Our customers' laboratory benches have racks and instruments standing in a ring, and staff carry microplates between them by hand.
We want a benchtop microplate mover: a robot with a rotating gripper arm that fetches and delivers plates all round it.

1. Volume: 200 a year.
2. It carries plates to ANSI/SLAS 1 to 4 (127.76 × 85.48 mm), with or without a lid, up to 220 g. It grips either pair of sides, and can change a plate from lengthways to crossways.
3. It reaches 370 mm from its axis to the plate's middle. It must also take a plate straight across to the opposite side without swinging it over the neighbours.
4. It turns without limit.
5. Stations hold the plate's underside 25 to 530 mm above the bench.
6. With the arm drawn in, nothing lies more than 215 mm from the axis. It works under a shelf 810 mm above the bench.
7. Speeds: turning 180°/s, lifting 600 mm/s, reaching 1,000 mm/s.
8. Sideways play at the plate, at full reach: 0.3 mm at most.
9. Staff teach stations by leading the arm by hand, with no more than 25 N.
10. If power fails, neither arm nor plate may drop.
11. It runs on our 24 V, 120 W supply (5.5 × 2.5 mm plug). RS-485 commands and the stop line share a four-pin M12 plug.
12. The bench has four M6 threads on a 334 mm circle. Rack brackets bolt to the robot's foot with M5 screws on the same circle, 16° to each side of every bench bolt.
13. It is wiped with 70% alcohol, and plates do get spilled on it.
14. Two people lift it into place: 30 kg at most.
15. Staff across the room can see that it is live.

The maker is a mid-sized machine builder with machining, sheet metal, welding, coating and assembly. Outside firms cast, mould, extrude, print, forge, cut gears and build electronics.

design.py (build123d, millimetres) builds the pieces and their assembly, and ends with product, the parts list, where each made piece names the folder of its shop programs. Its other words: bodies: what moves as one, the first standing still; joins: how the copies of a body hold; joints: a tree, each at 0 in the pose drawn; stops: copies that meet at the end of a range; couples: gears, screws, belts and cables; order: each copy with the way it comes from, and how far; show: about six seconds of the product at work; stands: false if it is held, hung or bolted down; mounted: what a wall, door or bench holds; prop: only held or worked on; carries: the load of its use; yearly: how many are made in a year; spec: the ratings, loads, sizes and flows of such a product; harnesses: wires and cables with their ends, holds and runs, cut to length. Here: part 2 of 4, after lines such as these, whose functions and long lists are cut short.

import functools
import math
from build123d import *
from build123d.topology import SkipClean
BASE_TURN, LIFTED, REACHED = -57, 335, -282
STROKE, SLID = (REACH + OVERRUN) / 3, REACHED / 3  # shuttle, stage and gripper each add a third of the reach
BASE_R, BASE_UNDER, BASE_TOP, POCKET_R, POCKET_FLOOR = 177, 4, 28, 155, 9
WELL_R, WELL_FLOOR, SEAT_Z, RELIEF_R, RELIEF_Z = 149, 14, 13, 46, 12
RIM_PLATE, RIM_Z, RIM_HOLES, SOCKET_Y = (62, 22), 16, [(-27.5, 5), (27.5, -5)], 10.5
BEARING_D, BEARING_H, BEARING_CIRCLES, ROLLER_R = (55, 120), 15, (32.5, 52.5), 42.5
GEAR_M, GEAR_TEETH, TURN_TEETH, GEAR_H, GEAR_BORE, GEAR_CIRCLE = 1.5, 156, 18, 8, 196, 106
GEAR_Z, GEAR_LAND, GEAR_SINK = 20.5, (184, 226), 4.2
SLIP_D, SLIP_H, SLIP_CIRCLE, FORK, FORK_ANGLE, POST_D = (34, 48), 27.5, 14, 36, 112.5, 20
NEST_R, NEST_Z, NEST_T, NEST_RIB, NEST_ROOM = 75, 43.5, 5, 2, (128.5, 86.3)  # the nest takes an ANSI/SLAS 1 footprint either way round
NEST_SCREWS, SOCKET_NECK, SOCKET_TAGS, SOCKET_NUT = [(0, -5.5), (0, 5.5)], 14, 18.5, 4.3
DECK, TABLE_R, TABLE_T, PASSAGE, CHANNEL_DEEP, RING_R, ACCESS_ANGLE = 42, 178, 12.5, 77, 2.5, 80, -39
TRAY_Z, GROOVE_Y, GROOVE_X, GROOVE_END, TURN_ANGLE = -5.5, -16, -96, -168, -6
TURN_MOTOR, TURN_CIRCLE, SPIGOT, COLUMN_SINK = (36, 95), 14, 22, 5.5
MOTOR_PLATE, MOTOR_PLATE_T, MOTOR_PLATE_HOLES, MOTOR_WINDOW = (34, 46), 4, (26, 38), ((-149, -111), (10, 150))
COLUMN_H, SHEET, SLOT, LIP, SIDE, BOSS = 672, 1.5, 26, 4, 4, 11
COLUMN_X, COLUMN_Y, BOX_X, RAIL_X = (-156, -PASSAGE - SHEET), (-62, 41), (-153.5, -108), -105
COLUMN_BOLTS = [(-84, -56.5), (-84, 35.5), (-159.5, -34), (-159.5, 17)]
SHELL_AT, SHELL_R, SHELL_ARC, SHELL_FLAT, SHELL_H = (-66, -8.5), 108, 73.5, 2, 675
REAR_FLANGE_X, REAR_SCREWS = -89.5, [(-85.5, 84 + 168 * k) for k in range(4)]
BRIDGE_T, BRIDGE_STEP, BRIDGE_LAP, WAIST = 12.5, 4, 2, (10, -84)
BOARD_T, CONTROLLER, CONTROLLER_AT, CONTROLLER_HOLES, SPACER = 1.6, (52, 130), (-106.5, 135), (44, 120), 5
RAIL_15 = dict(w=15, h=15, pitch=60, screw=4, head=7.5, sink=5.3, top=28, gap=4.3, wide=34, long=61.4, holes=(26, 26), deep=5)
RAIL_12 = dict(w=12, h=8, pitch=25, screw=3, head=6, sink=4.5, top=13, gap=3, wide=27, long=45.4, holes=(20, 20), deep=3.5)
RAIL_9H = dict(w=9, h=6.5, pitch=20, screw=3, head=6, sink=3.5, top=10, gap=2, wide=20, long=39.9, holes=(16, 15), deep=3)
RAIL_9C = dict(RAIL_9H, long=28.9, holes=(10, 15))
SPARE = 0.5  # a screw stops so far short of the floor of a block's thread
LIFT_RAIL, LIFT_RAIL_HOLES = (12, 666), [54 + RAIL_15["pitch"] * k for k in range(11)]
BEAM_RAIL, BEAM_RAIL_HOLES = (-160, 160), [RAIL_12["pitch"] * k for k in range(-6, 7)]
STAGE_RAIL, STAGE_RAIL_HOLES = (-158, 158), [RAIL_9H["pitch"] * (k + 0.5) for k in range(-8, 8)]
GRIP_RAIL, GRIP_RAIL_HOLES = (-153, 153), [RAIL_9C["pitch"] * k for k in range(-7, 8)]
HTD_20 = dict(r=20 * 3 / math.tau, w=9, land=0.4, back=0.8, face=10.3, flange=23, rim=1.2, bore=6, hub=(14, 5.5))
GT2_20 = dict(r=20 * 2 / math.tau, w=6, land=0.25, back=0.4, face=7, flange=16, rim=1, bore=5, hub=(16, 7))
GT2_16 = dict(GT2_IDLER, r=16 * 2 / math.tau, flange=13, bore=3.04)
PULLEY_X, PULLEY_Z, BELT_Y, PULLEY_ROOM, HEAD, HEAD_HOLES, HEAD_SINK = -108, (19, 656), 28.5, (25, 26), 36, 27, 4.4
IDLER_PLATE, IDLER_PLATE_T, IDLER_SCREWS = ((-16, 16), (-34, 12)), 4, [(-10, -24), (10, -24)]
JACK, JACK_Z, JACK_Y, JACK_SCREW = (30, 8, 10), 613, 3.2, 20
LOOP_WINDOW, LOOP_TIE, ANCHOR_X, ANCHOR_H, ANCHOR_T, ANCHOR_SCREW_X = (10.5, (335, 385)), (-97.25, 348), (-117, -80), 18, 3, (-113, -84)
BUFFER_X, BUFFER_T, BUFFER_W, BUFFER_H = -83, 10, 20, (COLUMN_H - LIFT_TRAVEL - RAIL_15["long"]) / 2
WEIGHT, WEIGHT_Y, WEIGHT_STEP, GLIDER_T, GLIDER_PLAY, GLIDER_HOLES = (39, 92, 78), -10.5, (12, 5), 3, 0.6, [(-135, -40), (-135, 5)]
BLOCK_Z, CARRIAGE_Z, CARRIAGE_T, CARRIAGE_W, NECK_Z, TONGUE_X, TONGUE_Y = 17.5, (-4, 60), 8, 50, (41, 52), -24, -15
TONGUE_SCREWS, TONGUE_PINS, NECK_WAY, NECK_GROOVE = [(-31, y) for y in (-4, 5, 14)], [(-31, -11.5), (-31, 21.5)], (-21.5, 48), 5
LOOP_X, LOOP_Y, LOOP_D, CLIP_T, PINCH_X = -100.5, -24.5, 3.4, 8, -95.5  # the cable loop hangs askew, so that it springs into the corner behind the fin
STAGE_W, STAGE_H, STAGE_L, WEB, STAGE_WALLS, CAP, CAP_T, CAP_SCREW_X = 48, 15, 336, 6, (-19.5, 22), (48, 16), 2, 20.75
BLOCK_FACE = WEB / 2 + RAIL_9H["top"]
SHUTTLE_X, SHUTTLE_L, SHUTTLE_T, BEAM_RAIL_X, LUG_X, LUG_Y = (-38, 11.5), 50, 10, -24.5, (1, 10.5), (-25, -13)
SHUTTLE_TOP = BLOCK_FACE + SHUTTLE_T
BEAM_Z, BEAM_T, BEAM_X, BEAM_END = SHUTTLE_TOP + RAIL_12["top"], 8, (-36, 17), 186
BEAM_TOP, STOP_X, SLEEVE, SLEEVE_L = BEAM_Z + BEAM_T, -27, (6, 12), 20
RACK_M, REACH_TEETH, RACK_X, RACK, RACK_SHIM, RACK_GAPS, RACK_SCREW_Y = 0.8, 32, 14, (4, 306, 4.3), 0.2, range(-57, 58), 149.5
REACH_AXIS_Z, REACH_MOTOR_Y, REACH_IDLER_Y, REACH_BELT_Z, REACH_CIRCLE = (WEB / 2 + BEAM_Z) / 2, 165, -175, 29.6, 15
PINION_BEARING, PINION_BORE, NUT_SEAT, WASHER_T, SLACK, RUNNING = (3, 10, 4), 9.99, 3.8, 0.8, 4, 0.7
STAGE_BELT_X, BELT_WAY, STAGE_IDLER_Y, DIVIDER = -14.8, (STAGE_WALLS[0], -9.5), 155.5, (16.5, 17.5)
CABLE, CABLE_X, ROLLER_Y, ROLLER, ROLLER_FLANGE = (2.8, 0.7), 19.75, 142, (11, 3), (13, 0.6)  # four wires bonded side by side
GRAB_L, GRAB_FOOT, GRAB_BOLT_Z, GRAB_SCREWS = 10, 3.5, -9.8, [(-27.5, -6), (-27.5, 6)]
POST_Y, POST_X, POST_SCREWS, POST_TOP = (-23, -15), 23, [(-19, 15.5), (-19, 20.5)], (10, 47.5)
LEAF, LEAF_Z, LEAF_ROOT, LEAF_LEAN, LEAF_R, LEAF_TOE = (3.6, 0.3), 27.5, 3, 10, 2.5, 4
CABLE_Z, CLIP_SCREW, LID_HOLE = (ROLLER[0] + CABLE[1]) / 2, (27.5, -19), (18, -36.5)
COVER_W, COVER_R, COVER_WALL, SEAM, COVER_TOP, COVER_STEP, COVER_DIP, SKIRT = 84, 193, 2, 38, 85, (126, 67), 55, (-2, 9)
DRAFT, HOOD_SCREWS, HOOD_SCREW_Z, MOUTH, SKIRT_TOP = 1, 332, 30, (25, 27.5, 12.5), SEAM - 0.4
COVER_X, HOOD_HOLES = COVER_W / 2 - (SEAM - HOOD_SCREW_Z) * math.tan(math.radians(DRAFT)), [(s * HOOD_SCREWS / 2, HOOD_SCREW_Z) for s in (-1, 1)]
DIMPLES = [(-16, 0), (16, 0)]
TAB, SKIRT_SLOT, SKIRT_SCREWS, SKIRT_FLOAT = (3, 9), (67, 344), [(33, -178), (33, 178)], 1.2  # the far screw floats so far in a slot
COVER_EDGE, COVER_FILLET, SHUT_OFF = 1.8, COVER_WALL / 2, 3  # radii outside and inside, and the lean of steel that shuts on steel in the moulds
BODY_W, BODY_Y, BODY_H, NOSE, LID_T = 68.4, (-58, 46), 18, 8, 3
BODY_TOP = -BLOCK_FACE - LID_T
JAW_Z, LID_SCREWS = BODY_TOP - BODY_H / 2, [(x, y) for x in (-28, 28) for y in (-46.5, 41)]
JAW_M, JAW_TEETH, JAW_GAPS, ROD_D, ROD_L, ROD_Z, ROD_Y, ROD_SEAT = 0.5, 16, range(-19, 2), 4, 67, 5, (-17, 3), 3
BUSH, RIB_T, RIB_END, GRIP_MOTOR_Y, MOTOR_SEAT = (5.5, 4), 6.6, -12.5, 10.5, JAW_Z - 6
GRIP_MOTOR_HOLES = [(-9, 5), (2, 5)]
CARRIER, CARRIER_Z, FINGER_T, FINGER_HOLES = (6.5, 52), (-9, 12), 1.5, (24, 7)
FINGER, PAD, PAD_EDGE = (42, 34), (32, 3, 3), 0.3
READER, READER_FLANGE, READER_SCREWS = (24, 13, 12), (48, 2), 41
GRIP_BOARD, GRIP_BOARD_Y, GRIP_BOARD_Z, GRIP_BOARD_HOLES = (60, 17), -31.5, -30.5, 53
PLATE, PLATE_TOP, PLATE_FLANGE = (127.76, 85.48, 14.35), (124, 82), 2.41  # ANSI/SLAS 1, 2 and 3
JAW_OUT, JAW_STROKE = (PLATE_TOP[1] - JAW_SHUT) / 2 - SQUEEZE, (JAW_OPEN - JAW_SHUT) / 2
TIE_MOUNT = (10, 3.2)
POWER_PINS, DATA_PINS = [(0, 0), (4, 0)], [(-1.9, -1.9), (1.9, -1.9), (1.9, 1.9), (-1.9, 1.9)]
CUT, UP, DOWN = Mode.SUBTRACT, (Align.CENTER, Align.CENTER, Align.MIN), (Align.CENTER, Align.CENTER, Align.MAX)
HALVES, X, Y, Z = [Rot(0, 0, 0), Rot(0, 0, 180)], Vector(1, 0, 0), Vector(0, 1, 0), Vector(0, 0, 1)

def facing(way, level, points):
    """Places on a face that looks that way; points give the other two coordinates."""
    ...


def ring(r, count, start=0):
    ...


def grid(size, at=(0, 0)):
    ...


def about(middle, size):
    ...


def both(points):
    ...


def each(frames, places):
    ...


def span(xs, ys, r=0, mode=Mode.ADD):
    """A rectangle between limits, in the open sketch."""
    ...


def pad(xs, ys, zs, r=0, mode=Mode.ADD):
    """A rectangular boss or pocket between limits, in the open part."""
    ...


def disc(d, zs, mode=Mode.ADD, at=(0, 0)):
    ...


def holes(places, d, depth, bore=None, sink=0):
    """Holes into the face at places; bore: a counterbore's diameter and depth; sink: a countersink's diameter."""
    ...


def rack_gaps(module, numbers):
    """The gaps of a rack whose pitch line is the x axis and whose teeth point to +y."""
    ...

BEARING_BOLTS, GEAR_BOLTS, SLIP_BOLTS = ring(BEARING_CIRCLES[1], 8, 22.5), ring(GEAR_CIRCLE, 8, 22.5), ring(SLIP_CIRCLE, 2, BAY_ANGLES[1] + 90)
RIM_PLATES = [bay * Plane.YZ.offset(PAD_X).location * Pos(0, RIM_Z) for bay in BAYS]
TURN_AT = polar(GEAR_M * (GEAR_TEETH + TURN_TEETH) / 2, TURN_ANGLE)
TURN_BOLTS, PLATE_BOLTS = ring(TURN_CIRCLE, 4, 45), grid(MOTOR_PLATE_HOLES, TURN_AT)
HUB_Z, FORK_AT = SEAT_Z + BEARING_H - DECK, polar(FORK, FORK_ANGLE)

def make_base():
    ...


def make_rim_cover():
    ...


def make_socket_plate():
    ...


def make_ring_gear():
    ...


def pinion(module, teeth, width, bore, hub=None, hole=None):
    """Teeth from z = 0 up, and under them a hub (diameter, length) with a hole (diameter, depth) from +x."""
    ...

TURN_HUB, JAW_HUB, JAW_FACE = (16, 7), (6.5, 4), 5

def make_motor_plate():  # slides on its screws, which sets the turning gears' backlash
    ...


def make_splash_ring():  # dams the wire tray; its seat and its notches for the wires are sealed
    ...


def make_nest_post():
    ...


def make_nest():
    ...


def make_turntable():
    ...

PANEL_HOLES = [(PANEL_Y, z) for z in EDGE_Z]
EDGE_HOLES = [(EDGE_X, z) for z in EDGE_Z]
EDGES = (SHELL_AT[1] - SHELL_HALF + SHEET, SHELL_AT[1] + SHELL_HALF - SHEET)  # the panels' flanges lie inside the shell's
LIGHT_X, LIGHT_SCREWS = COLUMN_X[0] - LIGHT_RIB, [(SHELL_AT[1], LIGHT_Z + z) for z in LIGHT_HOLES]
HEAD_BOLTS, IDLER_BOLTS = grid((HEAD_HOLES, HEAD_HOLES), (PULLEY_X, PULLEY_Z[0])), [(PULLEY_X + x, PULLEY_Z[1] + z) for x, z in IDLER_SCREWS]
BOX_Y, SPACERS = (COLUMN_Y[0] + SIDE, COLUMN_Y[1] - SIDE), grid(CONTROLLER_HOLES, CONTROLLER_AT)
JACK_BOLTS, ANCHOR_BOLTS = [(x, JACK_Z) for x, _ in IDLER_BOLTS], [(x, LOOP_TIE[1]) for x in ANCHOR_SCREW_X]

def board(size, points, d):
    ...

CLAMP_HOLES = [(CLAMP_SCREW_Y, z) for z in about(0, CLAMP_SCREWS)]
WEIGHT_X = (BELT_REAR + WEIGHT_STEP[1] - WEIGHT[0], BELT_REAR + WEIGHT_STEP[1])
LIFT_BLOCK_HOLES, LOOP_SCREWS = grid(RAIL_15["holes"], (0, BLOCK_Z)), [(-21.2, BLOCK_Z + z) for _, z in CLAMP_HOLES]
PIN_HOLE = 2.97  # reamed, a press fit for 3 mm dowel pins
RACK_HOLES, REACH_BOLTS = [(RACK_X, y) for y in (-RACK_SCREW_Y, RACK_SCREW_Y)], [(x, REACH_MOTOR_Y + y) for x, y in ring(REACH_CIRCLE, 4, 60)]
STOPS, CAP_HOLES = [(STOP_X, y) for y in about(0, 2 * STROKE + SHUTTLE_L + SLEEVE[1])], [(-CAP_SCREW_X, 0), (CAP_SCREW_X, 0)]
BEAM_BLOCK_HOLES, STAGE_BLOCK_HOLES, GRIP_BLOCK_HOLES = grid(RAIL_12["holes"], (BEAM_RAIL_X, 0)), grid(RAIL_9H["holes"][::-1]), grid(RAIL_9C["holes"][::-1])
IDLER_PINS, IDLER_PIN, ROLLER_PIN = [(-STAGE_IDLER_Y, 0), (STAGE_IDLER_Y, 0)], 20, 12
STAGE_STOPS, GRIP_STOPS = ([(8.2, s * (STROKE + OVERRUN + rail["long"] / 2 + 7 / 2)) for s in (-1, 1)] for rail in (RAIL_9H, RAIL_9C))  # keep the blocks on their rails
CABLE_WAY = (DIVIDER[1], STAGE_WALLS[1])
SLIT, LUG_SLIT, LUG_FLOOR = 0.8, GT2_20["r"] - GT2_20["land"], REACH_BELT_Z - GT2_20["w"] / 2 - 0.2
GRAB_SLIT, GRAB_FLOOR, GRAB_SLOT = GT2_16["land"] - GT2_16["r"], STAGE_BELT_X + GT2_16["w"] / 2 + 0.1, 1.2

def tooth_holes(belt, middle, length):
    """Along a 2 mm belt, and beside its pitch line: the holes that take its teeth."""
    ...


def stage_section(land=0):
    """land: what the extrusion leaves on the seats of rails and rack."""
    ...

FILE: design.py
def make_stage():
    with BuildPart() as stage:
        extrude(Plane.XZ * stage_section(), STAGE_L / 2, both=True)
        for y, _ in IDLER_PINS:  # windows for the belt's idlers and the cable's roller
            pad(BELT_WAY, about(y, 16), about(0, WEB), 2.2, CUT)
        pad(CABLE_WAY, about(ROLLER_Y, 22), about(0, WEB), 1.7, CUT)
        holes(facing("+Z", WEB / 2, [(0, y) for y in STAGE_RAIL_HOLES + GRIP_RAIL_HOLES]), 3, WEB)
        holes(facing("+Z", WEB / 2, RACK_HOLES), 2.2, WEB)
        holes(facing("+Z", WEB / 2, STAGE_STOPS + GRIP_STOPS), 4, WEB)
        holes(facing("-X", -STAGE_W / 2, IDLER_PINS), PIN_HOLE, IDLER_PIN + 0.5)
        holes(facing("+X", STAGE_W / 2, [(ROLLER_Y, 0)]), PIN_HOLE, ROLLER_PIN + 0.5)
        holes(facing("+Z", WEB / 2, [*[(IDLER_PIN - STAGE_W / 2 + 0.5, y) for y, _ in IDLER_PINS], (STAGE_W / 2 - ROLLER_PIN - 0.5, ROLLER_Y)]), 4.5, WEB)  # the pins are prised out here
        holes(facing("-Y", -STAGE_L / 2, CAP_HOLES) + facing("+Y", STAGE_L / 2, CAP_HOLES), 2, 4.7)
    return stage.part


def make_stage_cap():
    with BuildPart() as cap:
        pad(about(0, CAP[0]), about(0, CAP[1]), (0, CAP_T), 1.5)
        holes(facing("+Z", CAP_T, CAP_HOLES), 2.2, CAP_T, sink=4.5)
    return cap.part


def grab_blank():
    xs = (BELT_WAY[0] + RUNNING, -RAIL_9C["wide"] / 2 - 0.3)
    with BuildPart() as grab:
        pad((-BODY_W / 2 + 3, xs[1]), about(0, GRAB_L), (-BLOCK_FACE, GRAB_FOOT - BLOCK_FACE))
        pad(xs, about(0, GRAB_L), (-BLOCK_FACE, -WEB / 4 - RUNNING))
        holes(facing("+X", xs[1], [(y, off - GT2_16["r"]) for y, off in tooth_holes(GT2_16, 0, GRAB_L)]), 1.2, xs[1] - xs[0])
        holes(facing("+Y", GRAB_L / 2, [(STAGE_BELT_X, GRAB_BOLT_Z)]), 2.9, GRAB_L)
    return grab.part


def make_belt_grab():
    """A pair holds the stage belt's middle to the shuttle; a pair on the gripper holds its ends, and a bolt draws them together to tighten it."""
    with BuildPart() as grab:
        add(grab_blank())
        pad((BELT_WAY[0], GRAB_FLOOR), about(0, GRAB_L), (GRAB_SLIT - SLIT, GRAB_SLIT), mode=CUT)
        with BuildSketch(Plane.XY.offset(-BLOCK_FACE)), Locations((GRAB_SCREWS[0][0], 0)):
            SlotCenterToCenter(GRAB_SLOT, 3, rotation=90)
        extrude(amount=GRAB_FOOT, mode=CUT)
    return grab.part


def make_shuttle_post():  # leads the cable from the beam down into the stage; it is pressed edgewise into the slit
    top, roof = BEAM_Z - RACK[2] - RACK_SHIM - RUNNING, POST_TOP[1] + 2.2
    with BuildPart() as post:
        pad((SHUTTLE_X[1], POST_X), POST_Y, (BLOCK_FACE, top))
        pad((BEAM_X[1] + 1.5, POST_X), POST_Y, (top, roof))
        pad((POST_TOP[0] - 3, POST_X), POST_Y, (BEAM_TOP + 0.6, roof))
        pad(about(POST_TOP[0], CABLE[1]), POST_Y, (POST_TOP[1] - CABLE[0] / 2, roof), mode=CUT)
        holes(facing("+X", POST_X, POST_SCREWS), 2.9, POST_X - SHUTTLE_X[1])
        holes(facing("-Y", POST_Y[0], [(CABLE_X, LEAF_Z)]), 1.7, POST_Y[1] - POST_Y[0])
    return post.part


def leaf_path():
    """The middle line of the cable spring in y and z: down the post, leaning back, and round under the post."""
    y, foot, lean = POST_Y[0] - LEAF[1] / 2, CABLE_Z + (CABLE[1] + LEAF[1]) / 2, math.radians(LEAF_LEAN)
    with BuildLine() as path:
        root = Line((y, LEAF_Z + LEAF_ROOT), (y, LEAF_Z - LEAF_ROOT))
        knee = JernArc(root @ 1, root % 1, LEAF_R, -LEAF_LEAN)
        blade = PolarLine(knee @ 1, ((knee @ 1).Y - foot - LEAF_R * (1 + math.sin(lean))) / math.cos(lean), direction=knee % 1)
        curl = JernArc(blade @ 1, blade % 1, LEAF_R, 90 + LEAF_LEAN)
        PolarLine(curl @ 1, LEAF_TOE, 0)
    return path.line


def make_cable_spring():  # the cable is tied to it and runs round its foot; it keeps the run over the roller taut with about 2 N
    with BuildPart() as leaf:
        with BuildSketch(Plane.YZ.offset(CABLE_X)):
            trace(leaf_path(), LEAF[1])
        extrude(amount=LEAF[0] / 2, both=True)
        holes(facing("+Y", POST_Y[0], [(CABLE_X, LEAF_Z)]), 2.3, LEAF[1])
    return leaf.part


def cover_form(inset, profile, way):
    """A cover's outer form, or the room in it: the plan, drafted away from the seam, and cut to a side profile."""
    with BuildPart() as form:
        with BuildSketch(Plane((0, 0, SEAM), X, way)) as plan:
            Circle(COVER_R - inset)
            Rectangle(COVER_W - 2 * inset, 3 * COVER_R, mode=Mode.INTERSECT)
            fillet(plan.vertices(), 8 - inset)
        extrude(amount=COVER_TOP - SEAM + 2, taper=DRAFT)
        extrude(Plane.YZ * profile, COVER_W, both=True, mode=Mode.INTERSECT)
    return form.part


def hood_form(inset, edge):
    y, z, top, end = COVER_STEP[0] + inset, COVER_STEP[1] - inset, COVER_TOP - inset, COVER_R + 5
    with BuildSketch() as side:
        with BuildLine():
            Polyline((2 - y, z), (-2 - y, top), (-end, top), (-end, SEAM - 1), (end, SEAM - 1), (end, top), (y + 2, top), (y - 2, z))
            ThreePointArc((2 - y, z), (0, COVER_DIP - inset), (y - 2, z))
        make_face()
        fillet([v for v in side.vertices() if abs(v.X) < COVER_R], 4)
    form = cover_form(inset, side.sketch, Z)
    return form.fillet(edge, [e for e in form.edges() if e.bounding_box().min.Z > SEAM + 1 and (abs(e.center().X) > COVER_W / 2 - 8 or abs(e.center().Y) > COVER_R - 8)])


def hood_room():
    """With the notch for the lift carriage."""
    with BuildPart() as room:
        add(hood_form(COVER_WALL, COVER_FILLET))
        with BuildSketch(Plane.XY.offset(SEAM)):
            span(about(COVER_WALL / 2 - COVER_W / 2, 3 * COVER_WALL), about(0, CARRIAGE_W + 2.5))
        extrude(amount=NECK_Z[1] + 0.4 - SEAM, taper=SHUT_OFF)
    return room.part


def hood_moulding():
    with BuildPart() as hood:
        add(hood_form(0, COVER_EDGE))
        add(hood_room(), mode=CUT)
        with BuildSketch(Plane.XY.offset(HOOD_SCREW_Z - 4)):  # tabs that reach down behind the skirts
            with Locations(*grid((2 * (COVER_X - COVER_WALL) - TAB[0] - 0.1, HOOD_SCREWS))):
                Rectangle(*TAB)
        extrude(amount=COVER_TOP - COVER_WALL + 4.2 - HOOD_SCREW_Z, taper=-0.6)
        with BuildSketch(Plane.XY.offset(SEAM)):  # from the seam up they are one with the wall
            with Locations(*grid((COVER_W - 2 * COVER_WALL, HOOD_SCREWS))):
                Rectangle(1, TAB[1] + 2 * (SEAM - HOOD_SCREW_Z + 4) * math.tan(math.radians(0.6)))
        extrude(amount=6, taper=-0.6)
        with Locations(*[(*p, COVER_DIP - 0.8) for p in DIMPLES]):
            Cone(2.8, 3.2, 1.2, align=UP, mode=CUT)
    return hood.part


def make_arm_hood():
    with BuildPart() as hood:
        add(hood_moulding())
        holes(each(HALVES, facing("+X", COVER_X, HOOD_HOLES)), 4, 8)
    return hood.part


def skirt_form(inset, edge):
    end, low = COVER_R + 1, SKIRT[0] + inset
    with BuildSketch() as side:
        with BuildLine():
            Polyline((-end, low), (-end, SKIRT_TOP), (end, SKIRT_TOP), (end, low))
            ThreePointArc((-end, low), (0, SKIRT[1] + inset), (end, low))
        make_face()
    form = cover_form(inset, side.sketch, -Z)
    return form.fillet(edge, form.faces().sort_by(Axis.Z)[0].edges())


def skirt_room():
    """Its ends lean further toward the seam, where the core runs on past the skirt."""
    with BuildPart() as room:
        add(skirt_form(COVER_WALL, COVER_FILLET))
        with BuildSketch(Plane((0, 0, SKIRT_TOP), X, -Z)):
            Rectangle(2 * COVER_W, 2 * (COVER_R - COVER_WALL - 0.1))
        extrude(amount=SKIRT_TOP - SKIRT[0], taper=SHUT_OFF, mode=Mode.INTERSECT)
    return room.part


def skirt_posts(d, top, foot, taper=0):
    """A post on each screw, from top to foot; the far one is oblong."""
    with BuildPart() as posts:
        with BuildSketch(Plane.XY.offset(top)):
            with Locations(SKIRT_SCREWS[0]):
                Circle(d / 2)
            with Locations(SKIRT_SCREWS[1]):
                SlotCenterToCenter(SKIRT_FLOAT, d, rotation=90)
        extrude(amount=foot - top, taper=taper)
    return posts.part


def skirt_openings():
    """The mouth for the stage, the slot along the underside, and the wells for the screws."""
    with BuildPart() as openings:
        with BuildSketch(Plane.XZ):
            Polygon((-MOUTH[0], MOUTH[2]), (-MOUTH[1], SKIRT[0] - 1), (MOUTH[1], SKIRT[0] - 1), (MOUTH[0], MOUTH[2]), align=None)
        extrude(amount=COVER_R + 2, both=True)
        with BuildSketch(Plane.XY.offset(SKIRT[0] - 1)):
            RectangleRounded(*SKIRT_SLOT, 4)
        extrude(amount=MOUTH[2] - SKIRT[0] + 1, taper=SHUT_OFF)
        add([skirt_posts(5.2, BEAM_Z - COVER_WALL, SKIRT[0], -0.6), skirt_posts(2.9, BEAM_Z, BEAM_Z - COVER_WALL)])
    return openings.part


def skirt_moulding():
    with BuildPart() as skirt:
        add(skirt_form(0, COVER_EDGE))
        add(skirt_room(), mode=CUT)
        add(skirt_posts(8, BEAM_Z, 0.2, -0.6))  # bosses
        add(skirt_openings(), mode=CUT)
        split(bisect_by=Plane.YZ.rotated((0, 0.6, 0)).offset(0.02))
    return skirt.part


def make_arm_skirt():
    with BuildPart() as skirt:
        add(skirt_moulding())
        holes(facing("+X", COVER_W / 2, HOOD_HOLES), 3.4, COVER_WALL + 1)
    return skirt.part


# ---------------------------------------------------------------- gripper
UPPER_RODS, LOWER_RODS = ([(y, JAW_Z + s * ROD_Z) for y in ROD_Y] for s in (1, -1))
READER_HOLES, GRIP_BOARD_SCREWS = [(x, JAW_Z) for x in about(0, READER_SCREWS)], [(x, GRIP_BOARD_Y) for x in about(0, GRIP_BOARD_HOLES)]
FINGER_X, ROD_END, WALL_X = BODY_W / 2 + CARRIER[0], BODY_W / 2 + ROD_SEAT, BODY_W / 2 - BUSH[1]
RIB_X = ROD_END - ROD_L + JAW_STROKE  # the washer on the upper guide's tail ends the opening here
RACK_FLAT, ROD_SEATS = JAW_GAPS[-1] * math.pi * JAW_M + 2, both([(y, ROD_Z) for y in ROD_Y])
CARRIER_ENDS = [facing(way, s * CARRIER[1] / 2, [(FINGER_X - CARRIER[0] / 2, 0)])[0] for way, s in (("-Y", -1), ("+Y", 1))]
GRIP_MOTOR_THREADS = facing("-Y", MOTOR_SEAT - JAW_Z, [(x, -y) for x, y in GRIP_MOTOR_HOLES])
FINGER_Z = (BODY_TOP - FINGER[1], BODY_TOP)


def gripper_plan():
    with BuildSketch() as plan:
        span(about(0, BODY_W), BODY_Y)
        chamfer(plan.vertices().group_by(Axis.Y)[0], NOSE / 2, NOSE / 2)
        fillet(plan.vertices(), 3)
    return plan.sketch


def make_gripper_body():
    cut = lambda xs, ys, floor: pad(xs, ys, (floor, BODY_TOP), 3.2, CUT)
    with BuildPart() as body:
        extrude(Pos(0, 0, BODY_TOP) * gripper_plan(), -BODY_H)
        cut(about(0, READER[0] + 1), (BODY_Y[0] - 8, GRIP_BOARD_Y), JAW_Z - READER[2] / 2 - 0.5)
        cut(about(0, READER_FLANGE[0] + 6), (BODY_Y[0] - 8, BODY_Y[0] + READER_FLANGE[1]), JAW_Z - READER[2] / 2 - 0.5)
        cut(about(0, GRIP_BOARD[0] + 3), about(GRIP_BOARD_Y, GRIP_BOARD[1] + 3), GRIP_BOARD_Z)
        cut((-23, 23), about(GRIP_BOARD_Y, GRIP_BOARD[1] + 3), GRIP_BOARD_Z - 1)
        with BuildSketch(Plane.XY.offset(BODY_TOP - BODY_H + 1)):  # gear room, round a rib that carries the guides
            span((-WALL_X, RIB_X), (-25, GRIP_MOTOR_Y), 3.2)
            span((RIB_X + RIB_T, WALL_X), (-25, GRIP_MOTOR_Y), 3.2)
            span((-WALL_X / 2, WALL_X / 2), (RIB_END, GRIP_MOTOR_Y))
        extrude(amount=BODY_H, mode=CUT)
        cut((-32.4, WALL_X), (GRIP_MOTOR_Y - 2, 36), MOTOR_SEAT)
        holes(facing("+X", BODY_W / 2, UPPER_RODS), BUSH[0], BODY_W / 2 - RIB_X - 1.6)
        holes(facing("-X", -BODY_W / 2, LOWER_RODS), BUSH[0], BODY_W / 2 + RIB_X + RIB_T)
        holes(facing("-X", -BODY_W / 2, UPPER_RODS[:1]), 4.3, BODY_W / 2, (BUSH[0], BUSH[1]))
        holes(facing("+Z", BODY_TOP, LID_SCREWS), 2.5, 7)
        holes(facing("-Z", BODY_TOP - BODY_H, [(x, GRIP_MOTOR_Y + y) for x, y in GRIP_MOTOR_HOLES]), 2.2, BODY_H, sink=4.5)
        holes(facing("+Z", GRIP_BOARD_Z, GRIP_BOARD_SCREWS), 2, 4)
        holes(facing("+Z", GRIP_BOARD_Z, [(0, GRIP_BOARD_Y)]), 8, 4)  # the plate sensor looks down through it
        holes(facing("-Y", BODY_Y[0] + READER_FLANGE[1], READER_HOLES), 2.5, 6)
    return body.part


def make_gripper_lid():
    with BuildPart() as lid:
        extrude(gripper_plan(), LID_T)
        holes(facing("-Z", 0, GRIP_BLOCK_HOLES), 3.4, LID_T, sink=6.7 - 2 * SPARE)
        holes(facing("+Z", LID_T, LID_SCREWS), 2.7, LID_T, sink=5.6)
        holes(facing("+Z", LID_T, [*GRAB_SCREWS, CLIP_SCREW]), 2.5, LID_T)
        holes(facing("+Z", LID_T, [LID_HOLE]), 7, LID_T)
    return lid.part


def make_cable_clip():  # the cable is pressed edgewise into its slit
    xs = (DIVIDER[0], CABLE_WAY[1] - RUNNING)
    with BuildPart() as clip:
        pad((xs[0], BODY_W / 2 - 3), POST_Y, (-BLOCK_FACE, GRAB_FOOT - BLOCK_FACE))
        pad(xs, POST_Y, (-BLOCK_FACE, -WEB / 2 - RUNNING))
        pad((CABLE_X - CABLE[0] / 2, xs[1]), POST_Y, about(-CABLE_Z, CABLE[1]), mode=CUT)
        holes(facing("-Z", -BLOCK_FACE, [CLIP_SCREW]), 2.9, GRAB_FOOT)
    return clip.part


def make_gripper_board():
    return board(GRIP_BOARD, [(x, 0) for x, _ in GRIP_BOARD_SCREWS], 2.2)


def make_jaw_pinion():
    return pinion(JAW_M, JAW_TEETH, JAW_FACE, 3, JAW_HUB, (2, JAW_HUB[0] / 2))


def jaw_rod():
    """Lies along x as in the shut jaw."""
    with BuildPart() as rod:
        with Locations(*facing("+X", ROD_END, [(0, 0)])):
            Cylinder(ROD_D / 2, ROD_L, align=DOWN)
        holes(facing("+X", ROD_END, [(0, 0)]), 2, 6)
    return rod.part


def make_jaw_rack():
    with BuildPart() as rack:
        add(jaw_rod())
        pad((-ROD_L, RACK_FLAT), about(0, ROD_D), (-ROD_D, JAW_M * (JAW_TEETH / 2 - 1) - ROD_Z), mode=CUT)  # the teeth never run in the bush
        extrude(Plane.XZ * Pos(0, JAW_M * JAW_TEETH / 2 - ROD_Z) * Rot(180, 0, 0) * rack_gaps(JAW_M, JAW_GAPS), ROD_D, both=True, mode=CUT)
    return rack.part


def make_jaw_guide():
    with BuildPart() as guide:
        add(jaw_rod())
        holes(facing("-X", ROD_END - ROD_L, [(0, 0)]), 2, 6)
    return guide.part


def make_jaw_carrier():
    """The right jaw's rods take the upper seats, the left jaw's the lower."""
    with BuildPart() as carrier:
        pad((BODY_W / 2, FINGER_X), about(0, CARRIER[1]), CARRIER_Z)
        holes(facing("+X", FINGER_X, ROD_SEATS), 2.2, CARRIER[0], sink=4.5)
        holes(facing("-X", BODY_W / 2, ROD_SEATS), ROD_D + 0.05, ROD_SEAT)
        holes(facing("+X", FINGER_X, grid(FINGER_HOLES)), 3, CARRIER[0])
        holes(CARRIER_ENDS, 2.5, 6.5)
    return carrier.part


def make_finger():
    """Drawn flat, about the middle of its four holes."""
    with BuildPart() as finger:
        with BuildSketch():
            span(about(0, FINGER[0]), (FINGER_Z[0] - JAW_Z, FINGER_Z[1] - JAW_Z), 1.5)
            with Locations(*grid(FINGER_HOLES)):
                Circle(1.7, mode=CUT)
            with Locations((0, 4), (0, -2), (0, -8.5)):
                SlotOverall(13, 3, mode=CUT)
        extrude(amount=FINGER_T)
    return finger.part


def make_finger_pad():
    with BuildPart() as rubber:
        pad(about(0, PAD[0]), about(0, PAD[1]), (0, PAD[2]), 1)
    return rubber.part


# ---------------------------------------------------------------- bought parts
@functools.cache
def make_screw(kind, d, length):
    with BuildPart() as screw:
        disc(d, (-length, 0))
        if kind == "ISO4762":
            disc({2: 3.8, 2.5: 4.5, 3: 5.5, 4: 7, 5: 8.5}[d], (0, d))
        elif kind == "ISO10642":
            Cone(0, 1.12 * d, 1.12 * d, align=DOWN)
        elif kind != "ISO4026":
            disc(1.9 * d, (0, (0.55 if kind == "ISO7380" else 0.8) * d))
            fillet(screw.edges().sort_by(Axis.Z)[-1], 0.45 * d)
        with BuildSketch(Plane.XY.offset(screw.part.bounding_box().max.Z)):
            RegularPolygon((0.29 if kind == "ISO4026" else 0.38) * d, 6)
        extrude(amount=-0.45 * d, mode=CUT)
    return screw.part


def turned(*steps, bore=0):
    """A round part from steps of (diameter, from z, to z)."""
    with BuildPart() as part:
        for d, *zs in steps:
            disc(d, zs)
        if bore:
            disc(bore, (-100, 100), CUT)
    return part.part


def make_nut(flats, height, bore):
    with BuildPart() as nut:
        with BuildSketch():
            RegularPolygon(flats / 2, 6, major_radius=False)
        extrude(amount=height)
        disc(bore, (0, height), CUT)
    return nut.part


def rail_section(rail, play=0):
    with BuildSketch(Plane.YZ) as section:
        span(about(0, rail["w"] + 2 * play), (0, rail["h"] + play))
        with Locations((-rail["w"] / 2 - play, 0.65 * rail["h"]), (rail["w"] / 2 + play, 0.65 * rail["h"])):
            Circle(0.1 * rail["w"], mode=CUT)
    return section.sketch


def make_rail(rail, ends, places):
    with BuildPart() as bar:
        extrude(Pos(ends[0], 0, 0) * rail_section(rail), ends[1] - ends[0], (1, 0, 0))
        holes(facing("+Z", rail["h"], [(x, 0) for x in places]), rail["screw"] + 0.5, rail["h"], (rail["head"], rail["sink"]))
    return bar.part


def make_block(rail):
    with BuildPart() as block:
        pad(about(0, 0.72 * rail["long"]), about(0, rail["wide"]), (rail["gap"], rail["top"]))
        pad(about(0, rail["long"]), about(0, rail["wide"] - 0.6), (rail["gap"], rail["top"] - 0.5))
        extrude(rail_section(rail, 0.05), rail["long"], both=True, mode=CUT)
        holes(facing("+Z", rail["top"], grid(rail["holes"])), rail["screw"], rail["deep"])
    return block.part


def make_belt(belt, centres):
    with BuildPart() as band:
        with BuildSketch(), Locations((centres / 2, 0)):
            SlotCenterToCenter(centres, 2 * (belt["r"] + belt["back"]))
            SlotCenterToCenter(centres, 2 * (belt["r"] - belt["land"]), mode=CUT)
        extrude(amount=belt["w"] / 2, both=True)
    return band.part


def hub_screws(belt, x, y):
    """A pulley's two set screws: the one on +x bears on the shaft's flat."""
    z = -belt["face"] / 2 - belt["rim"] - belt["hub"][1] / 2
    return facing("+X", x, [(0, z)]) + facing("+Y", y, [(0, z)])


def make_pulley(belt):
    """About the middle of its belt; the hub lies toward -z."""
    face, side = belt["face"] / 2, belt["face"] / 2 + belt["rim"]
    with BuildPart() as pulley:
        add(turned((2 * (belt["r"] - belt["land"]), -face, face), (belt["flange"], face, side), (belt["flange"], -side, -face)))
        if hub := belt["hub"]:
            disc(hub[0], (-side - hub[1], -side))
            holes(hub_screws(belt, hub[0] / 2, hub[0] / 2), 3, hub[0] / 2)
        disc(belt["bore"], (-50, 50), CUT)
    return pulley.part


def make_shoulder_screw(d, length, thread, long, head):
    return turned((thread, -long, 0), (d - 0.03, 0, length), (head[0], length, length + head[1]))


def make_shaft(d, length, pin=0):
    """With a flat, or with a hole for a cross pin so far out."""
    with BuildPart() as shaft:
        disc(d, (-5, length))
        if pin:
            holes(facing("+X", d / 2, [(0, pin)]), 3, d)
        else:
            pad((d / 2 - 0.5, d), (-d, d), (0.12 * length if d < 6 else 1, length), mode=CUT)
    return shaft.part


def make_servo(d, length, bolts, shaft, socket):
    with BuildPart() as motor:
        add(turned((d, -length, 0), (SPIGOT - 0.04, 0, 2)))
        holes(facing("+Z", 2, [(0, 0)]), shaft + 0.06, 7.1)
        holes(facing("+Z", 0, bolts), 3, 6)
        with Locations(socket):
            Box(12, 6, 8)
    return motor.part


def make_lift_motor():
    """A bevel head, with the motor and its brake along +y."""
    with BuildPart() as motor:
        pad(about(0, HEAD), about(0, HEAD), (-HEAD, 0), 3)
        with Locations(*facing("+Y", HEAD / 2, [(0, -HEAD / 2 - 0.5)])):
            Cylinder(HEAD / 2 - 0.5, 110, align=UP)
        pad((-6, 6), (HEAD / 2 + 110, HEAD / 2 + 114), about(-HEAD / 2, 6))
        holes(facing("+Z", 0, [(0, 0)]), 6.06, 5.1)
        holes(facing("-Z", -HEAD, grid((HEAD_HOLES, HEAD_HOLES))), 3.4, HEAD, (6, HEAD_SINK))
    return motor.part


def make_grip_motor():
    """A worm gearbox, with the motor and its encoder along -x."""
    with BuildPart() as motor:
        pad((-12, 5), (-6, 6), (-10, 0))
        pad((-27, -12), (-6, 6), (-10, 0))
        fillet(motor.edges().filter_by(Axis.X), 1)
        pad((-29, -28), (-6, 6), (-10, 0))
        with Locations(*facing("-X", -27, [(0, -5)])):
            Cylinder(3.8, 4.5, align=UP)
        disc(4, (0, 0.8))
        holes(facing("+Z", 0.8, [(0, 0)]), 3.06, 5.9)
        holes(GRIP_MOTOR_THREADS, 2, 4)
    return motor.part


def make_bearing_ring(outer):
    with BuildPart() as race:
        disc(BEARING_D[1] if outer else 2 * ROLLER_R - 0.1, (0, BEARING_H))
        disc(2 * ROLLER_R if outer else BEARING_D[0], (0, BEARING_H), CUT)
        with Locations((0, 0, BEARING_H / 2)):  # the row of rollers and its track
            Torus(ROLLER_R, 3.05 if outer else 3, mode=CUT if outer else Mode.ADD)
        if outer:
            holes(facing("+Z", BEARING_H, BEARING_BOLTS), 5.5, BEARING_H, (9.5, 5.4))
        else:
            holes(facing("+Z", BEARING_H, ring(BEARING_CIRCLES[0], 8)), 5, BEARING_H)
    return race.part


def make_slip_stator():
    with BuildPart() as stator:
        add(turned((SLIP_D[0], 0, SLIP_H), (SLIP_D[0] + 4, 10, 14), bore=POST_D + 1))
        holes(facing("-Z", 0, SLIP_BOLTS), 3, 6)
    return stator.part


def make_slip_rotor():
    """It floats: its fork only straddles a screw's head on the turntable."""
    with BuildPart() as rotor:
        disc(SLIP_D[1], (1, SLIP_H))
        with BuildSketch(Plane.XY.offset(SLIP_H).rotated((0, 0, FORK_ANGLE))):
            span((0, FORK + 3), about(0, 11))
            span((FORK - 4, FORK + 3), about(0, 5.8), mode=CUT)
        extrude(amount=-2.5)
        add(turned((SLIP_D[0] + 0.2, 0, SLIP_H), (SLIP_D[0] + 4.2, 9.9, 14.1)), mode=CUT)
    return rotor.part


def make_ball_ring(outer):
    """Of a 623 bearing."""
    return turned((PINION_BEARING[1], 0, PINION_BEARING[2]), bore=5.24) if outer else turned((5.2, 0, PINION_BEARING[2]), bore=PINION_BEARING[0])


def make_cable_roller():
    face, side = ROLLER[1] / 2, ROLLER[1] / 2 + ROLLER_FLANGE[1]
    return turned((ROLLER[0], -face, face), (ROLLER_FLANGE[0], face, side), (ROLLER_FLANGE[0], -side, -face), bore=3.04)


def make_socket(front, mouth, pins):
    """A panel socket with an M12 neck; the panel's face is z = 0."""
    with BuildPart() as socket:
        add(turned((12, -SOCKET_NECK, front), (13.8, 0, 2)))
        holes(facing("+Z", front, [(0, 0)]), mouth, 10)
        for at in pins:
            disc(1.2, (-SOCKET_TAGS, front - 2), at=at)
    return socket.part


def make_grommet(hole, wall):
    return turned((hole, -wall, 0), (hole + 2, 0, 0.8), (hole + 0.8, -wall - 0.6, -wall), bore=0.84 * hole)


def make_tie_mount():
    with BuildPart() as mount:
        pad(about(0, TIE_MOUNT[0]), about(0, TIE_MOUNT[0]), (0, 1), 1)
        pad((-3, 3), (-2, 2), (1, TIE_MOUNT[1]))
        pad((-1.6, 1.6), (-2, 2), (1, TIE_MOUNT[1] - 0.9), mode=CUT)
    return mount.part


def make_reader():
    with BuildPart() as reader:
        pad(about(0, READER[0]), about(0, READER[2]), (1 - READER[1], 0))
        pad(about(0, READER_FLANGE[0]), about(0, READER[2]), (0, READER_FLANGE[1]), 3)
        pad(about(0, READER[0] + 4), about(0, READER[2] - 2), (READER_FLANGE[1] - 0.8, READER_FLANGE[1]), 1, CUT)
        holes(facing("+Z", READER_FLANGE[1] - 0.8, [(0, 0)]), 6, 1)
        holes(facing("+Z", READER_FLANGE[1], [(x, 0) for x, _ in READER_HOLES]), 2.9, READER_FLANGE[1])
    return reader.part


def make_microplate():
    with BuildPart() as plate:
        pad(about(0, PLATE[0]), about(0, PLATE[1]), (0, PLATE_FLANGE), 3.2)
        pad(about(0, PLATE_TOP[0]), about(0, PLATE_TOP[1]), (0, PLATE[2]), 2)
        pad(about(0, PLATE_TOP[0] - 2.4), about(0, PLATE_TOP[1] - 2.4), (0, 2.4), 1, CUT)
        with Locations((0, 0, PLATE[2])), GridLocations(9, 9, 12, 8):
            Cylinder(3.4, 10.8, align=DOWN, mode=CUT)
    return plate.part


# ---------------------------------------------------------------- where the sub-assemblies stand
LIFT_Z = BUFFER_H + RAIL_15["long"] / 2 + LIFTED
BASE, TOWER = Rot(0, 0, BASE_TURN), Pos(0, 0, DECK)
COLUMNS = [TOWER * half for half in HALVES]
SHELLS = [frame * Pos(*SHELL_AT, 0.5) * HALVES[1] for frame in COLUMNS]
ARM, WEIGHED = TOWER * Pos(0, 0, LIFT_Z - BLOCK_Z), TOWER * Pos(0, 0, COLUMN_H - LIFT_Z)
SHUTTLE, STAGE, GRIPPER = (ARM * Pos(0, k * SLID, 0) for k in (1, 2, 3))
JAWS = [GRIPPER * Pos(0, 0, JAW_Z) * Rot(0, turn, 0) * Pos(JAW_OUT, 0, 0) for turn in (0, 180)]
CARRIERS = [GRIPPER * half * Pos(JAW_OUT, 0, JAW_Z) for half in HALVES]
FINGERS = [GRIPPER * half * Pos(FINGER_X + JAW_OUT, 0, JAW_Z) * Plane.YZ.location for half in HALVES]
CAPS = [STAGE * half * Plane.XZ.offset(STAGE_L / 2).location for half in HALVES]
SOCKETS = [BASE * RIM_PLATES[1] * Pos(y, 0, SHEET) for y in (-SOCKET_Y, SOCKET_Y)]
LIFT_RAIL_AT = TOWER * Plane((RAIL_X, 0, 0), (0, 0, 1), (1, 0, 0)).location
BEAM_RAIL_AT = ARM * Plane((BEAM_RAIL_X, 0, BEAM_Z), (0, 1, 0), (0, 0, -1)).location
STAGE_RAIL_AT, GRIP_RAIL_AT = (STAGE * Plane((0, 0, s * WEB / 2), (0, 1, 0), (0, 0, s)).location for s in (1, -1))
LIFT_MOTOR_AT, LIFT_IDLER_AT = (TOWER * Pos(PULLEY_X, COLUMN_Y[1], z) * Plane.XZ.location for z in PULLEY_Z)
LIFT_PULLEYS = [TOWER * Pos(PULLEY_X, BELT_Y, z) * Plane.XZ.location for z in PULLEY_Z]
TURN_MOTOR_AT = TOWER * Pos(*TURN_AT, TRAY_Z + MOTOR_PLATE_T) * Rot(180, 0, 0)
TURN_SHAFT_AT = TURN_MOTOR_AT * Rot(0, 0, -TURN_ANGLE - 180 - 5 * 180 / TURN_TEETH - (TURN_ANGLE - BASE_TURN) * GEAR_TEETH / TURN_TEETH)
TURN_PINION_Z = DECK + TRAY_Z + MOTOR_PLATE_T - GEAR_Z - GEAR_H
TURN_PIN_Z, PLATE_WASHERS = TURN_PINION_Z - TURN_HUB[1] / 2, each([TOWER], facing("+Z", TRAY_Z + MOTOR_PLATE_T, PLATE_BOLTS))
REACH_MOTOR_AT, REACH_PULLEY = ARM * Pos(0, REACH_MOTOR_Y, BEAM_TOP) * Rot(180, 0, 0), Pos(0, 0, BEAM_TOP - REACH_BELT_Z)

REACH_R, JAW_R = RACK_M * REACH_TEETH / 2, JAW_M * JAW_TEETH / 2
GRIP_MOTOR_AT = GRIPPER * Pos(0, GRIP_MOTOR_Y, JAW_Z) * Plane.XZ.location
GRIP_SHAFT_AT, JAW_PINION = GRIP_MOTOR_AT * Rot(0, 0, 90 - math.degrees(JAW_OUT / JAW_R)), Pos(0, 0, GRIP_MOTOR_Y - ROD_Y[1] - JAW_FACE / 2)
TIE_MOUNTS = [frame * Plane(at, along, up).location for frame, at, along, up in (
    (TOWER, (GROOVE_X, COLUMN_Y[0], 42), -Z, -Y), (TOWER, (0, -48, TRAY_Z), X, Z), (TOWER, (-141, COLUMN_Y[0], 45), -X, -Y), (TOWER, (-140, COLUMN_Y[1], 110), Z, Y),
    (TOWER, (LOOP_TIE[0], COLUMN_Y[0], 260), Z, -Y), (ARM, (-22, 60, BEAM_TOP), Y, Z), (ARM, (-14, -6, BEAM_TOP), Y, Z))]
REACH_AXLE_AT, GRABS = ARM * facing("-Z", BEAM_Z, [(0, REACH_IDLER_Y)])[0], [SHUTTLE * Rot(180, 0, 0), GRIPPER]
GRAB_END = GRAB_SCREWS[1][1] + GRAB_L / 2
RACKS = [ARM * Pos(RACK_X, 0, BEAM_Z) * Rot(180, 0, 0), STAGE * Pos(RACK_X, 0, WEB / 2)]
PINION_AT, STOP_PLACES = SHUTTLE * facing("+X", RACK_X - RACK[0] / 2, [(0, REACH_AXIS_Z)])[0], each([ARM], facing("-Z", BEAM_Z, STOPS))
BUSHES = each([GRIPPER], facing("+X", WALL_X, UPPER_RODS) + facing("+X", RIB_X + RIB_T - BUSH[1], UPPER_RODS[:1]) + facing("-X", -WALL_X, LOWER_RODS) + facing("-X", RIB_X + BUSH[1], LOWER_RODS[:1]))
JAW_STOP_AT = JAWS[0] * facing("-X", ROD_END - ROD_L, [(ROD_Y[0], ROD_Z)])[0]


def rail_screws(frame, rail, places):
    return each([frame], facing("+Z", rail["h"] - rail["sink"], [(x, 0) for x in places]))


SCREWS = {  # standard, thread, length, places
    "Bearing screw": ("ISO4762", 5, 16, each([BASE], facing("+Z", SEAT_Z + BEARING_H - 5.4, BEARING_BOLTS))),
    "Gear screw": ("ISO4762", 4, 12, each([BASE], facing("+Z", GEAR_Z + GEAR_H - GEAR_SINK, GEAR_BOLTS))),
    "Rim screw": ("ISO7380", 3, 6, each([BASE * plate for plate in RIM_PLATES], facing("+Z", SHEET, RIM_HOLES))),
    "Stator screw": ("ISO7380", 3, 12, each([BASE], facing("-Z", BASE_UNDER, SLIP_BOLTS))),
    "Nest screw": ("ISO10642", 4, 45, each([BASE], facing("+Z", NEST_Z + NEST_T, NEST_SCREWS))),
    "Hub screw": ("ISO4762", 5, 20, each([TOWER], facing("+Z", TRAY_Z, ring(BEARING_CIRCLES[0], 8)))),
    "Fork screw": ("ISO4762", 3, 6, each([TOWER], facing("+Z", TRAY_Z, [FORK_AT]))),
    "Turn motor screw": ("ISO4762", 3, 8, each([TURN_MOTOR_AT], facing("+Z", MOTOR_PLATE_T, TURN_BOLTS))),
    "Motor plate screw": ("ISO4762", 3, 10, each(PLATE_WASHERS, [Pos(0, 0, 0.5)])),
    "Column screw": ("ISO4762", 5, 20, each([TOWER], facing("-Z", COLUMN_SINK - TABLE_T, both(COLUMN_BOLTS)))),
    "Bridge screw": ("ISO10642", 5, 25, each([TOWER], facing("+Z", COLUMN_H + BRIDGE_T, both(COLUMN_BOLTS)))),
    "Lift rail screw": ("ISO4762", 4, 16, rail_screws(LIFT_RAIL_AT, RAIL_15, LIFT_RAIL_HOLES)),
    "Lift motor screw": ("ISO4762", 3, 35, each([TOWER], facing("+Y", COLUMN_Y[1] + HEAD - HEAD_SINK, HEAD_BOLTS))),
    "Lift set screw": ("ISO4026", 3, 3, each(LIFT_PULLEYS[:1], hub_screws(HTD_20, 5.5, 6))),
    "Idler plate screw": ("ISO4762", 4, 8, each([TOWER], facing("+Y", COLUMN_Y[1] + IDLER_PLATE_T, IDLER_BOLTS))),
    "Jack block screw": ("ISO4762", 4, 12, each([TOWER], facing("+Y", COLUMN_Y[1] + JACK[1], JACK_BOLTS))),
    "Jack screw": ("ISO4762", 3, JACK_SCREW, each([TOWER], facing("-Z", PULLEY_Z[1] + IDLER_PLATE[1][0] - JACK_SCREW, [(PULLEY_X, COLUMN_Y[1] + JACK_Y)]))),
    "Loop anchor screw": ("ISO7380", 3, 6, each([TOWER], facing("-Y", COLUMN_Y[0] - ANCHOR_T, ANCHOR_BOLTS))),
    "Panel screw": ("ISO7380", 3, 5, each(COLUMNS, facing("+X", -PASSAGE, PANEL_HOLES))),
    "Rear panel screw": ("ISO7380", 3, 8, each([TOWER], facing("+Y", COLUMN_Y[1] + SHEET, REAR_SCREWS))),
    "Shell screw": ("ISO7380", 4, 6, each(COLUMNS, facing("-Y", EDGES[0] - SHEET, EDGE_HOLES) + facing("+Y", EDGES[1] + SHEET, EDGE_HOLES))),
    "Controller screw": ("ISO7045", 3, 10, each([TOWER], facing("-Y", COLUMN_Y[0] - SPACER - BOARD_T, SPACERS))),
    "Light screw": ("ISO7045", 3, 6, each(COLUMNS, facing("-X", LIGHT_X - BOARD_T, LIGHT_SCREWS))),
    "Glider screw": ("ISO7380", 3, 8, each([WEIGHED], facing("+Z", WEIGHT[2] / 2 + GLIDER_T, GLIDER_HOLES) + facing("-Z", -WEIGHT[2] / 2 - GLIDER_T, GLIDER_HOLES))),
    "Weight screw": ("ISO4762", 3, 35, each([WEIGHED], facing("-X", WEIGHT_X[0] + 5, CLAMP_HOLES))),
    "Anchor screw": ("ISO4762", 3, 35, each([ARM * Pos(0, 0, BLOCK_Z)], facing("+X", CARRIAGE_T - PASSAGE, CLAMP_HOLES))),
    "Loop screw": ("TAPPING", 2.9, 16, each([ARM], facing("+X", CARRIAGE_T - PASSAGE, LOOP_SCREWS))),
    "Pinch screw": ("TAPPING", 2.2, 8, each([ARM], facing("-Y", LOOP_Y - CLIP_T / 2, [(PINCH_X, BLOCK_Z)]))),
    "Carriage screw": ("ISO4762", 4, 12, each([ARM], facing("+X", CARRIAGE_T - PASSAGE, LIFT_BLOCK_HOLES))),
    "Tongue screw": ("ISO4762", 4, 10, each([ARM], facing("+Z", NECK_Z[1] - 4.2, TONGUE_SCREWS))),
    "Beam rail screw": ("ISO4762", 3, 10, rail_screws(BEAM_RAIL_AT, RAIL_12, BEAM_RAIL_HOLES)),
    "Beam rack screw": ("ISO4762", 2, 10, each([ARM], facing("+Z", BEAM_TOP - 2.2, RACK_HOLES))),
    "Reach motor screw": ("ISO7380", 3, 12, each([ARM], facing("-Z", BEAM_Z, REACH_BOLTS))),
    "Reach set screw": ("ISO4026", 3, 5, each([REACH_MOTOR_AT * REACH_PULLEY], hub_screws(GT2_20, 7, 7.5))),
    "Skirt screw": ("ISO4762", 2.5, 8, each([ARM], facing("-Z", BEAM_Z - COVER_WALL, both(SKIRT_SCREWS)))),
    "Hood screw": ("ISO7380", 3, 5, each([ARM * half for half in HALVES], facing("+X", COVER_X + 0.02, HOOD_HOLES))),
    "Shuttle screw": ("ISO4762", 3, 10, each([SHUTTLE], facing("-Z", BLOCK_FACE + RAIL_12["deep"] - SPARE, BEAM_BLOCK_HOLES))),
    "Stage screw": ("ISO4762", 3, 10, each([SHUTTLE], facing("+Z", SHUTTLE_TOP - RAIL_9H["deep"] + SPARE, STAGE_BLOCK_HOLES))),
    "Shuttle grab screw": ("ISO4762", 2.5, 8, each([SHUTTLE], facing("-Z", BLOCK_FACE - GRAB_FOOT, GRAB_SCREWS))),
    "Post screw": ("ISO4762", 2.5, 16, each([SHUTTLE], facing("+X", POST_X, POST_SCREWS))),
    "Spring screw": ("TAPPING", 2.2, 8, each([SHUTTLE], facing("-Y", POST_Y[0] - LEAF[1], [(CABLE_X, LEAF_Z)]))),
    "Pinion screw": ("ISO4762", 3, 12, [PINION_AT * Pos(0, 0, PINION_BEARING[2])]),
    "Stage rail screw": ("ISO4762", 3, 8, rail_screws(STAGE_RAIL_AT, RAIL_9H, STAGE_RAIL_HOLES)),
    "Grip rail screw": ("ISO4762", 3, 8, rail_screws(GRIP_RAIL_AT, RAIL_9C, GRIP_RAIL_HOLES)),
    "Stage rack screw": ("ISO4762", 2, 10, each([STAGE], facing("-Z", -WEB / 2, RACK_HOLES))),
    "End screw": ("ISO4762", 4, 5, each([STAGE], facing("+Z", WEB / 2, STAGE_STOPS) + facing("-Z", -WEB / 2, GRIP_STOPS))),
    "Tension screw": ("ISO4762", 2.5, 25, each(GRABS, facing("-Y", -GRAB_END, [(STAGE_BELT_X, GRAB_BOLT_Z)]))),
    "Cap screw": ("ISO10642", 2, 5, each(CAPS, facing("+Z", CAP_T, CAP_HOLES))),
    "Gripper screw": ("ISO10642", 3, 6, each([GRIPPER], facing("-Z", BODY_TOP - SPARE, GRIP_BLOCK_HOLES))),
    "Lid screw": ("ISO10642", 2.5, 8, each([GRIPPER], facing("+Z", -BLOCK_FACE, LID_SCREWS))),
    "Gripper grab screw": ("ISO4762", 2.5, 6, each([GRIPPER], facing("+Z", GRAB_FOOT - BLOCK_FACE, [*GRAB_SCREWS, CLIP_SCREW]))),
    "Grip motor screw": ("ISO10642", 2, 6, each([GRIP_MOTOR_AT], [place * Pos(0, 0, MOTOR_SEAT - BODY_TOP + BODY_H) for place in GRIP_MOTOR_THREADS])),
    "Gripper board screw": ("ISO7045", 2, 5, each([GRIPPER], facing("+Z", GRIP_BOARD_Z + BOARD_T, GRIP_BOARD_SCREWS))),
    "Reader screw": ("ISO7380", 2.5, 6, each([GRIPPER], facing("-Y", BODY_Y[0], READER_HOLES))),
    "Jaw set screw": ("ISO4026", 2, 2.5, each([GRIP_SHAFT_AT * JAW_PINION], facing("+X", 3.5, [(0, -JAW_HUB[1] / 2)]))),
    "Rod screw": ("ISO10642", 2, 8, each(JAWS, facing("+X", FINGER_X, [(y, ROD_Z) for y in ROD_Y]))),
    "Jaw stop screw": ("ISO4762", 2, 5, [JAW_STOP_AT * Pos(0, 0, 0.3)]),
    "Carrier screw": ("ISO7380", 2.5, 5, each(CARRIERS, CARRIER_ENDS)),
    "Finger screw": ("ISO7380", 3, 6, each(FINGERS, facing("+Z", FINGER_T, grid(FINGER_HOLES)[::2]))),
}


def screws(name):
    return [place * make_screw(*SCREWS[name][:3]) for place in SCREWS[name][3]]


def at(places, piece):
    return [place * piece for place in places]


if __name__ == "__main__":
    assembly = Compound(children=[
        BASE * make_base(),  # Base-1
        BASE * RIM_PLATES[0] * make_rim_cover(),  # Rim cover-1
        BASE * RIM_PLATES[1] * make_socket_plate(),  # Socket plate-1
        SOCKETS[0] * make_socket(2, 6.3, POWER_PINS),  # Power socket-1
        SOCKETS[1] * make_socket(9, 9.6, DATA_PINS),  # Data socket-1
        SOCKETS[0] * Pos(0, 0, -SHEET - SOCKET_NUT) * make_nut(14, SOCKET_NUT, 12),  # Power socket nut-1
        SOCKETS[1] * Pos(0, 0, -SHEET - SOCKET_NUT) * make_nut(14, SOCKET_NUT, 12),  # Data socket nut-1
        BASE * Pos(0, 0, SEAT_Z) * make_bearing_ring(True),  # Bearing outer ring-1
        Pos(0, 0, SEAT_Z) * make_bearing_ring(False),  # Bearing inner ring-1
        BASE * Pos(0, 0, GEAR_Z) * make_ring_gear(),  # Ring gear-1
        BASE * Pos(0, 0, RELIEF_Z) * make_slip_stator(),  # Slip ring stator-1
        Pos(0, 0, RELIEF_Z) * make_slip_rotor(),  # Slip ring rotor-1
        BASE * Pos(0, 0, RELIEF_Z) * make_nest_post(),  # Nest post-1
        BASE * Pos(0, 0, NEST_Z) * make_nest(),  # Nest-1
        TOWER * make_turntable(),  # Turntable-1
        TOWER * make_splash_ring(),  # Splash ring-1
        TOWER * Pos(*TURN_AT, TRAY_Z) * make_motor_plate(),  # Motor plate-1
        *at(PLATE_WASHERS, turned((7, 0, 0.5), bore=3.2)),  # Motor plate washer
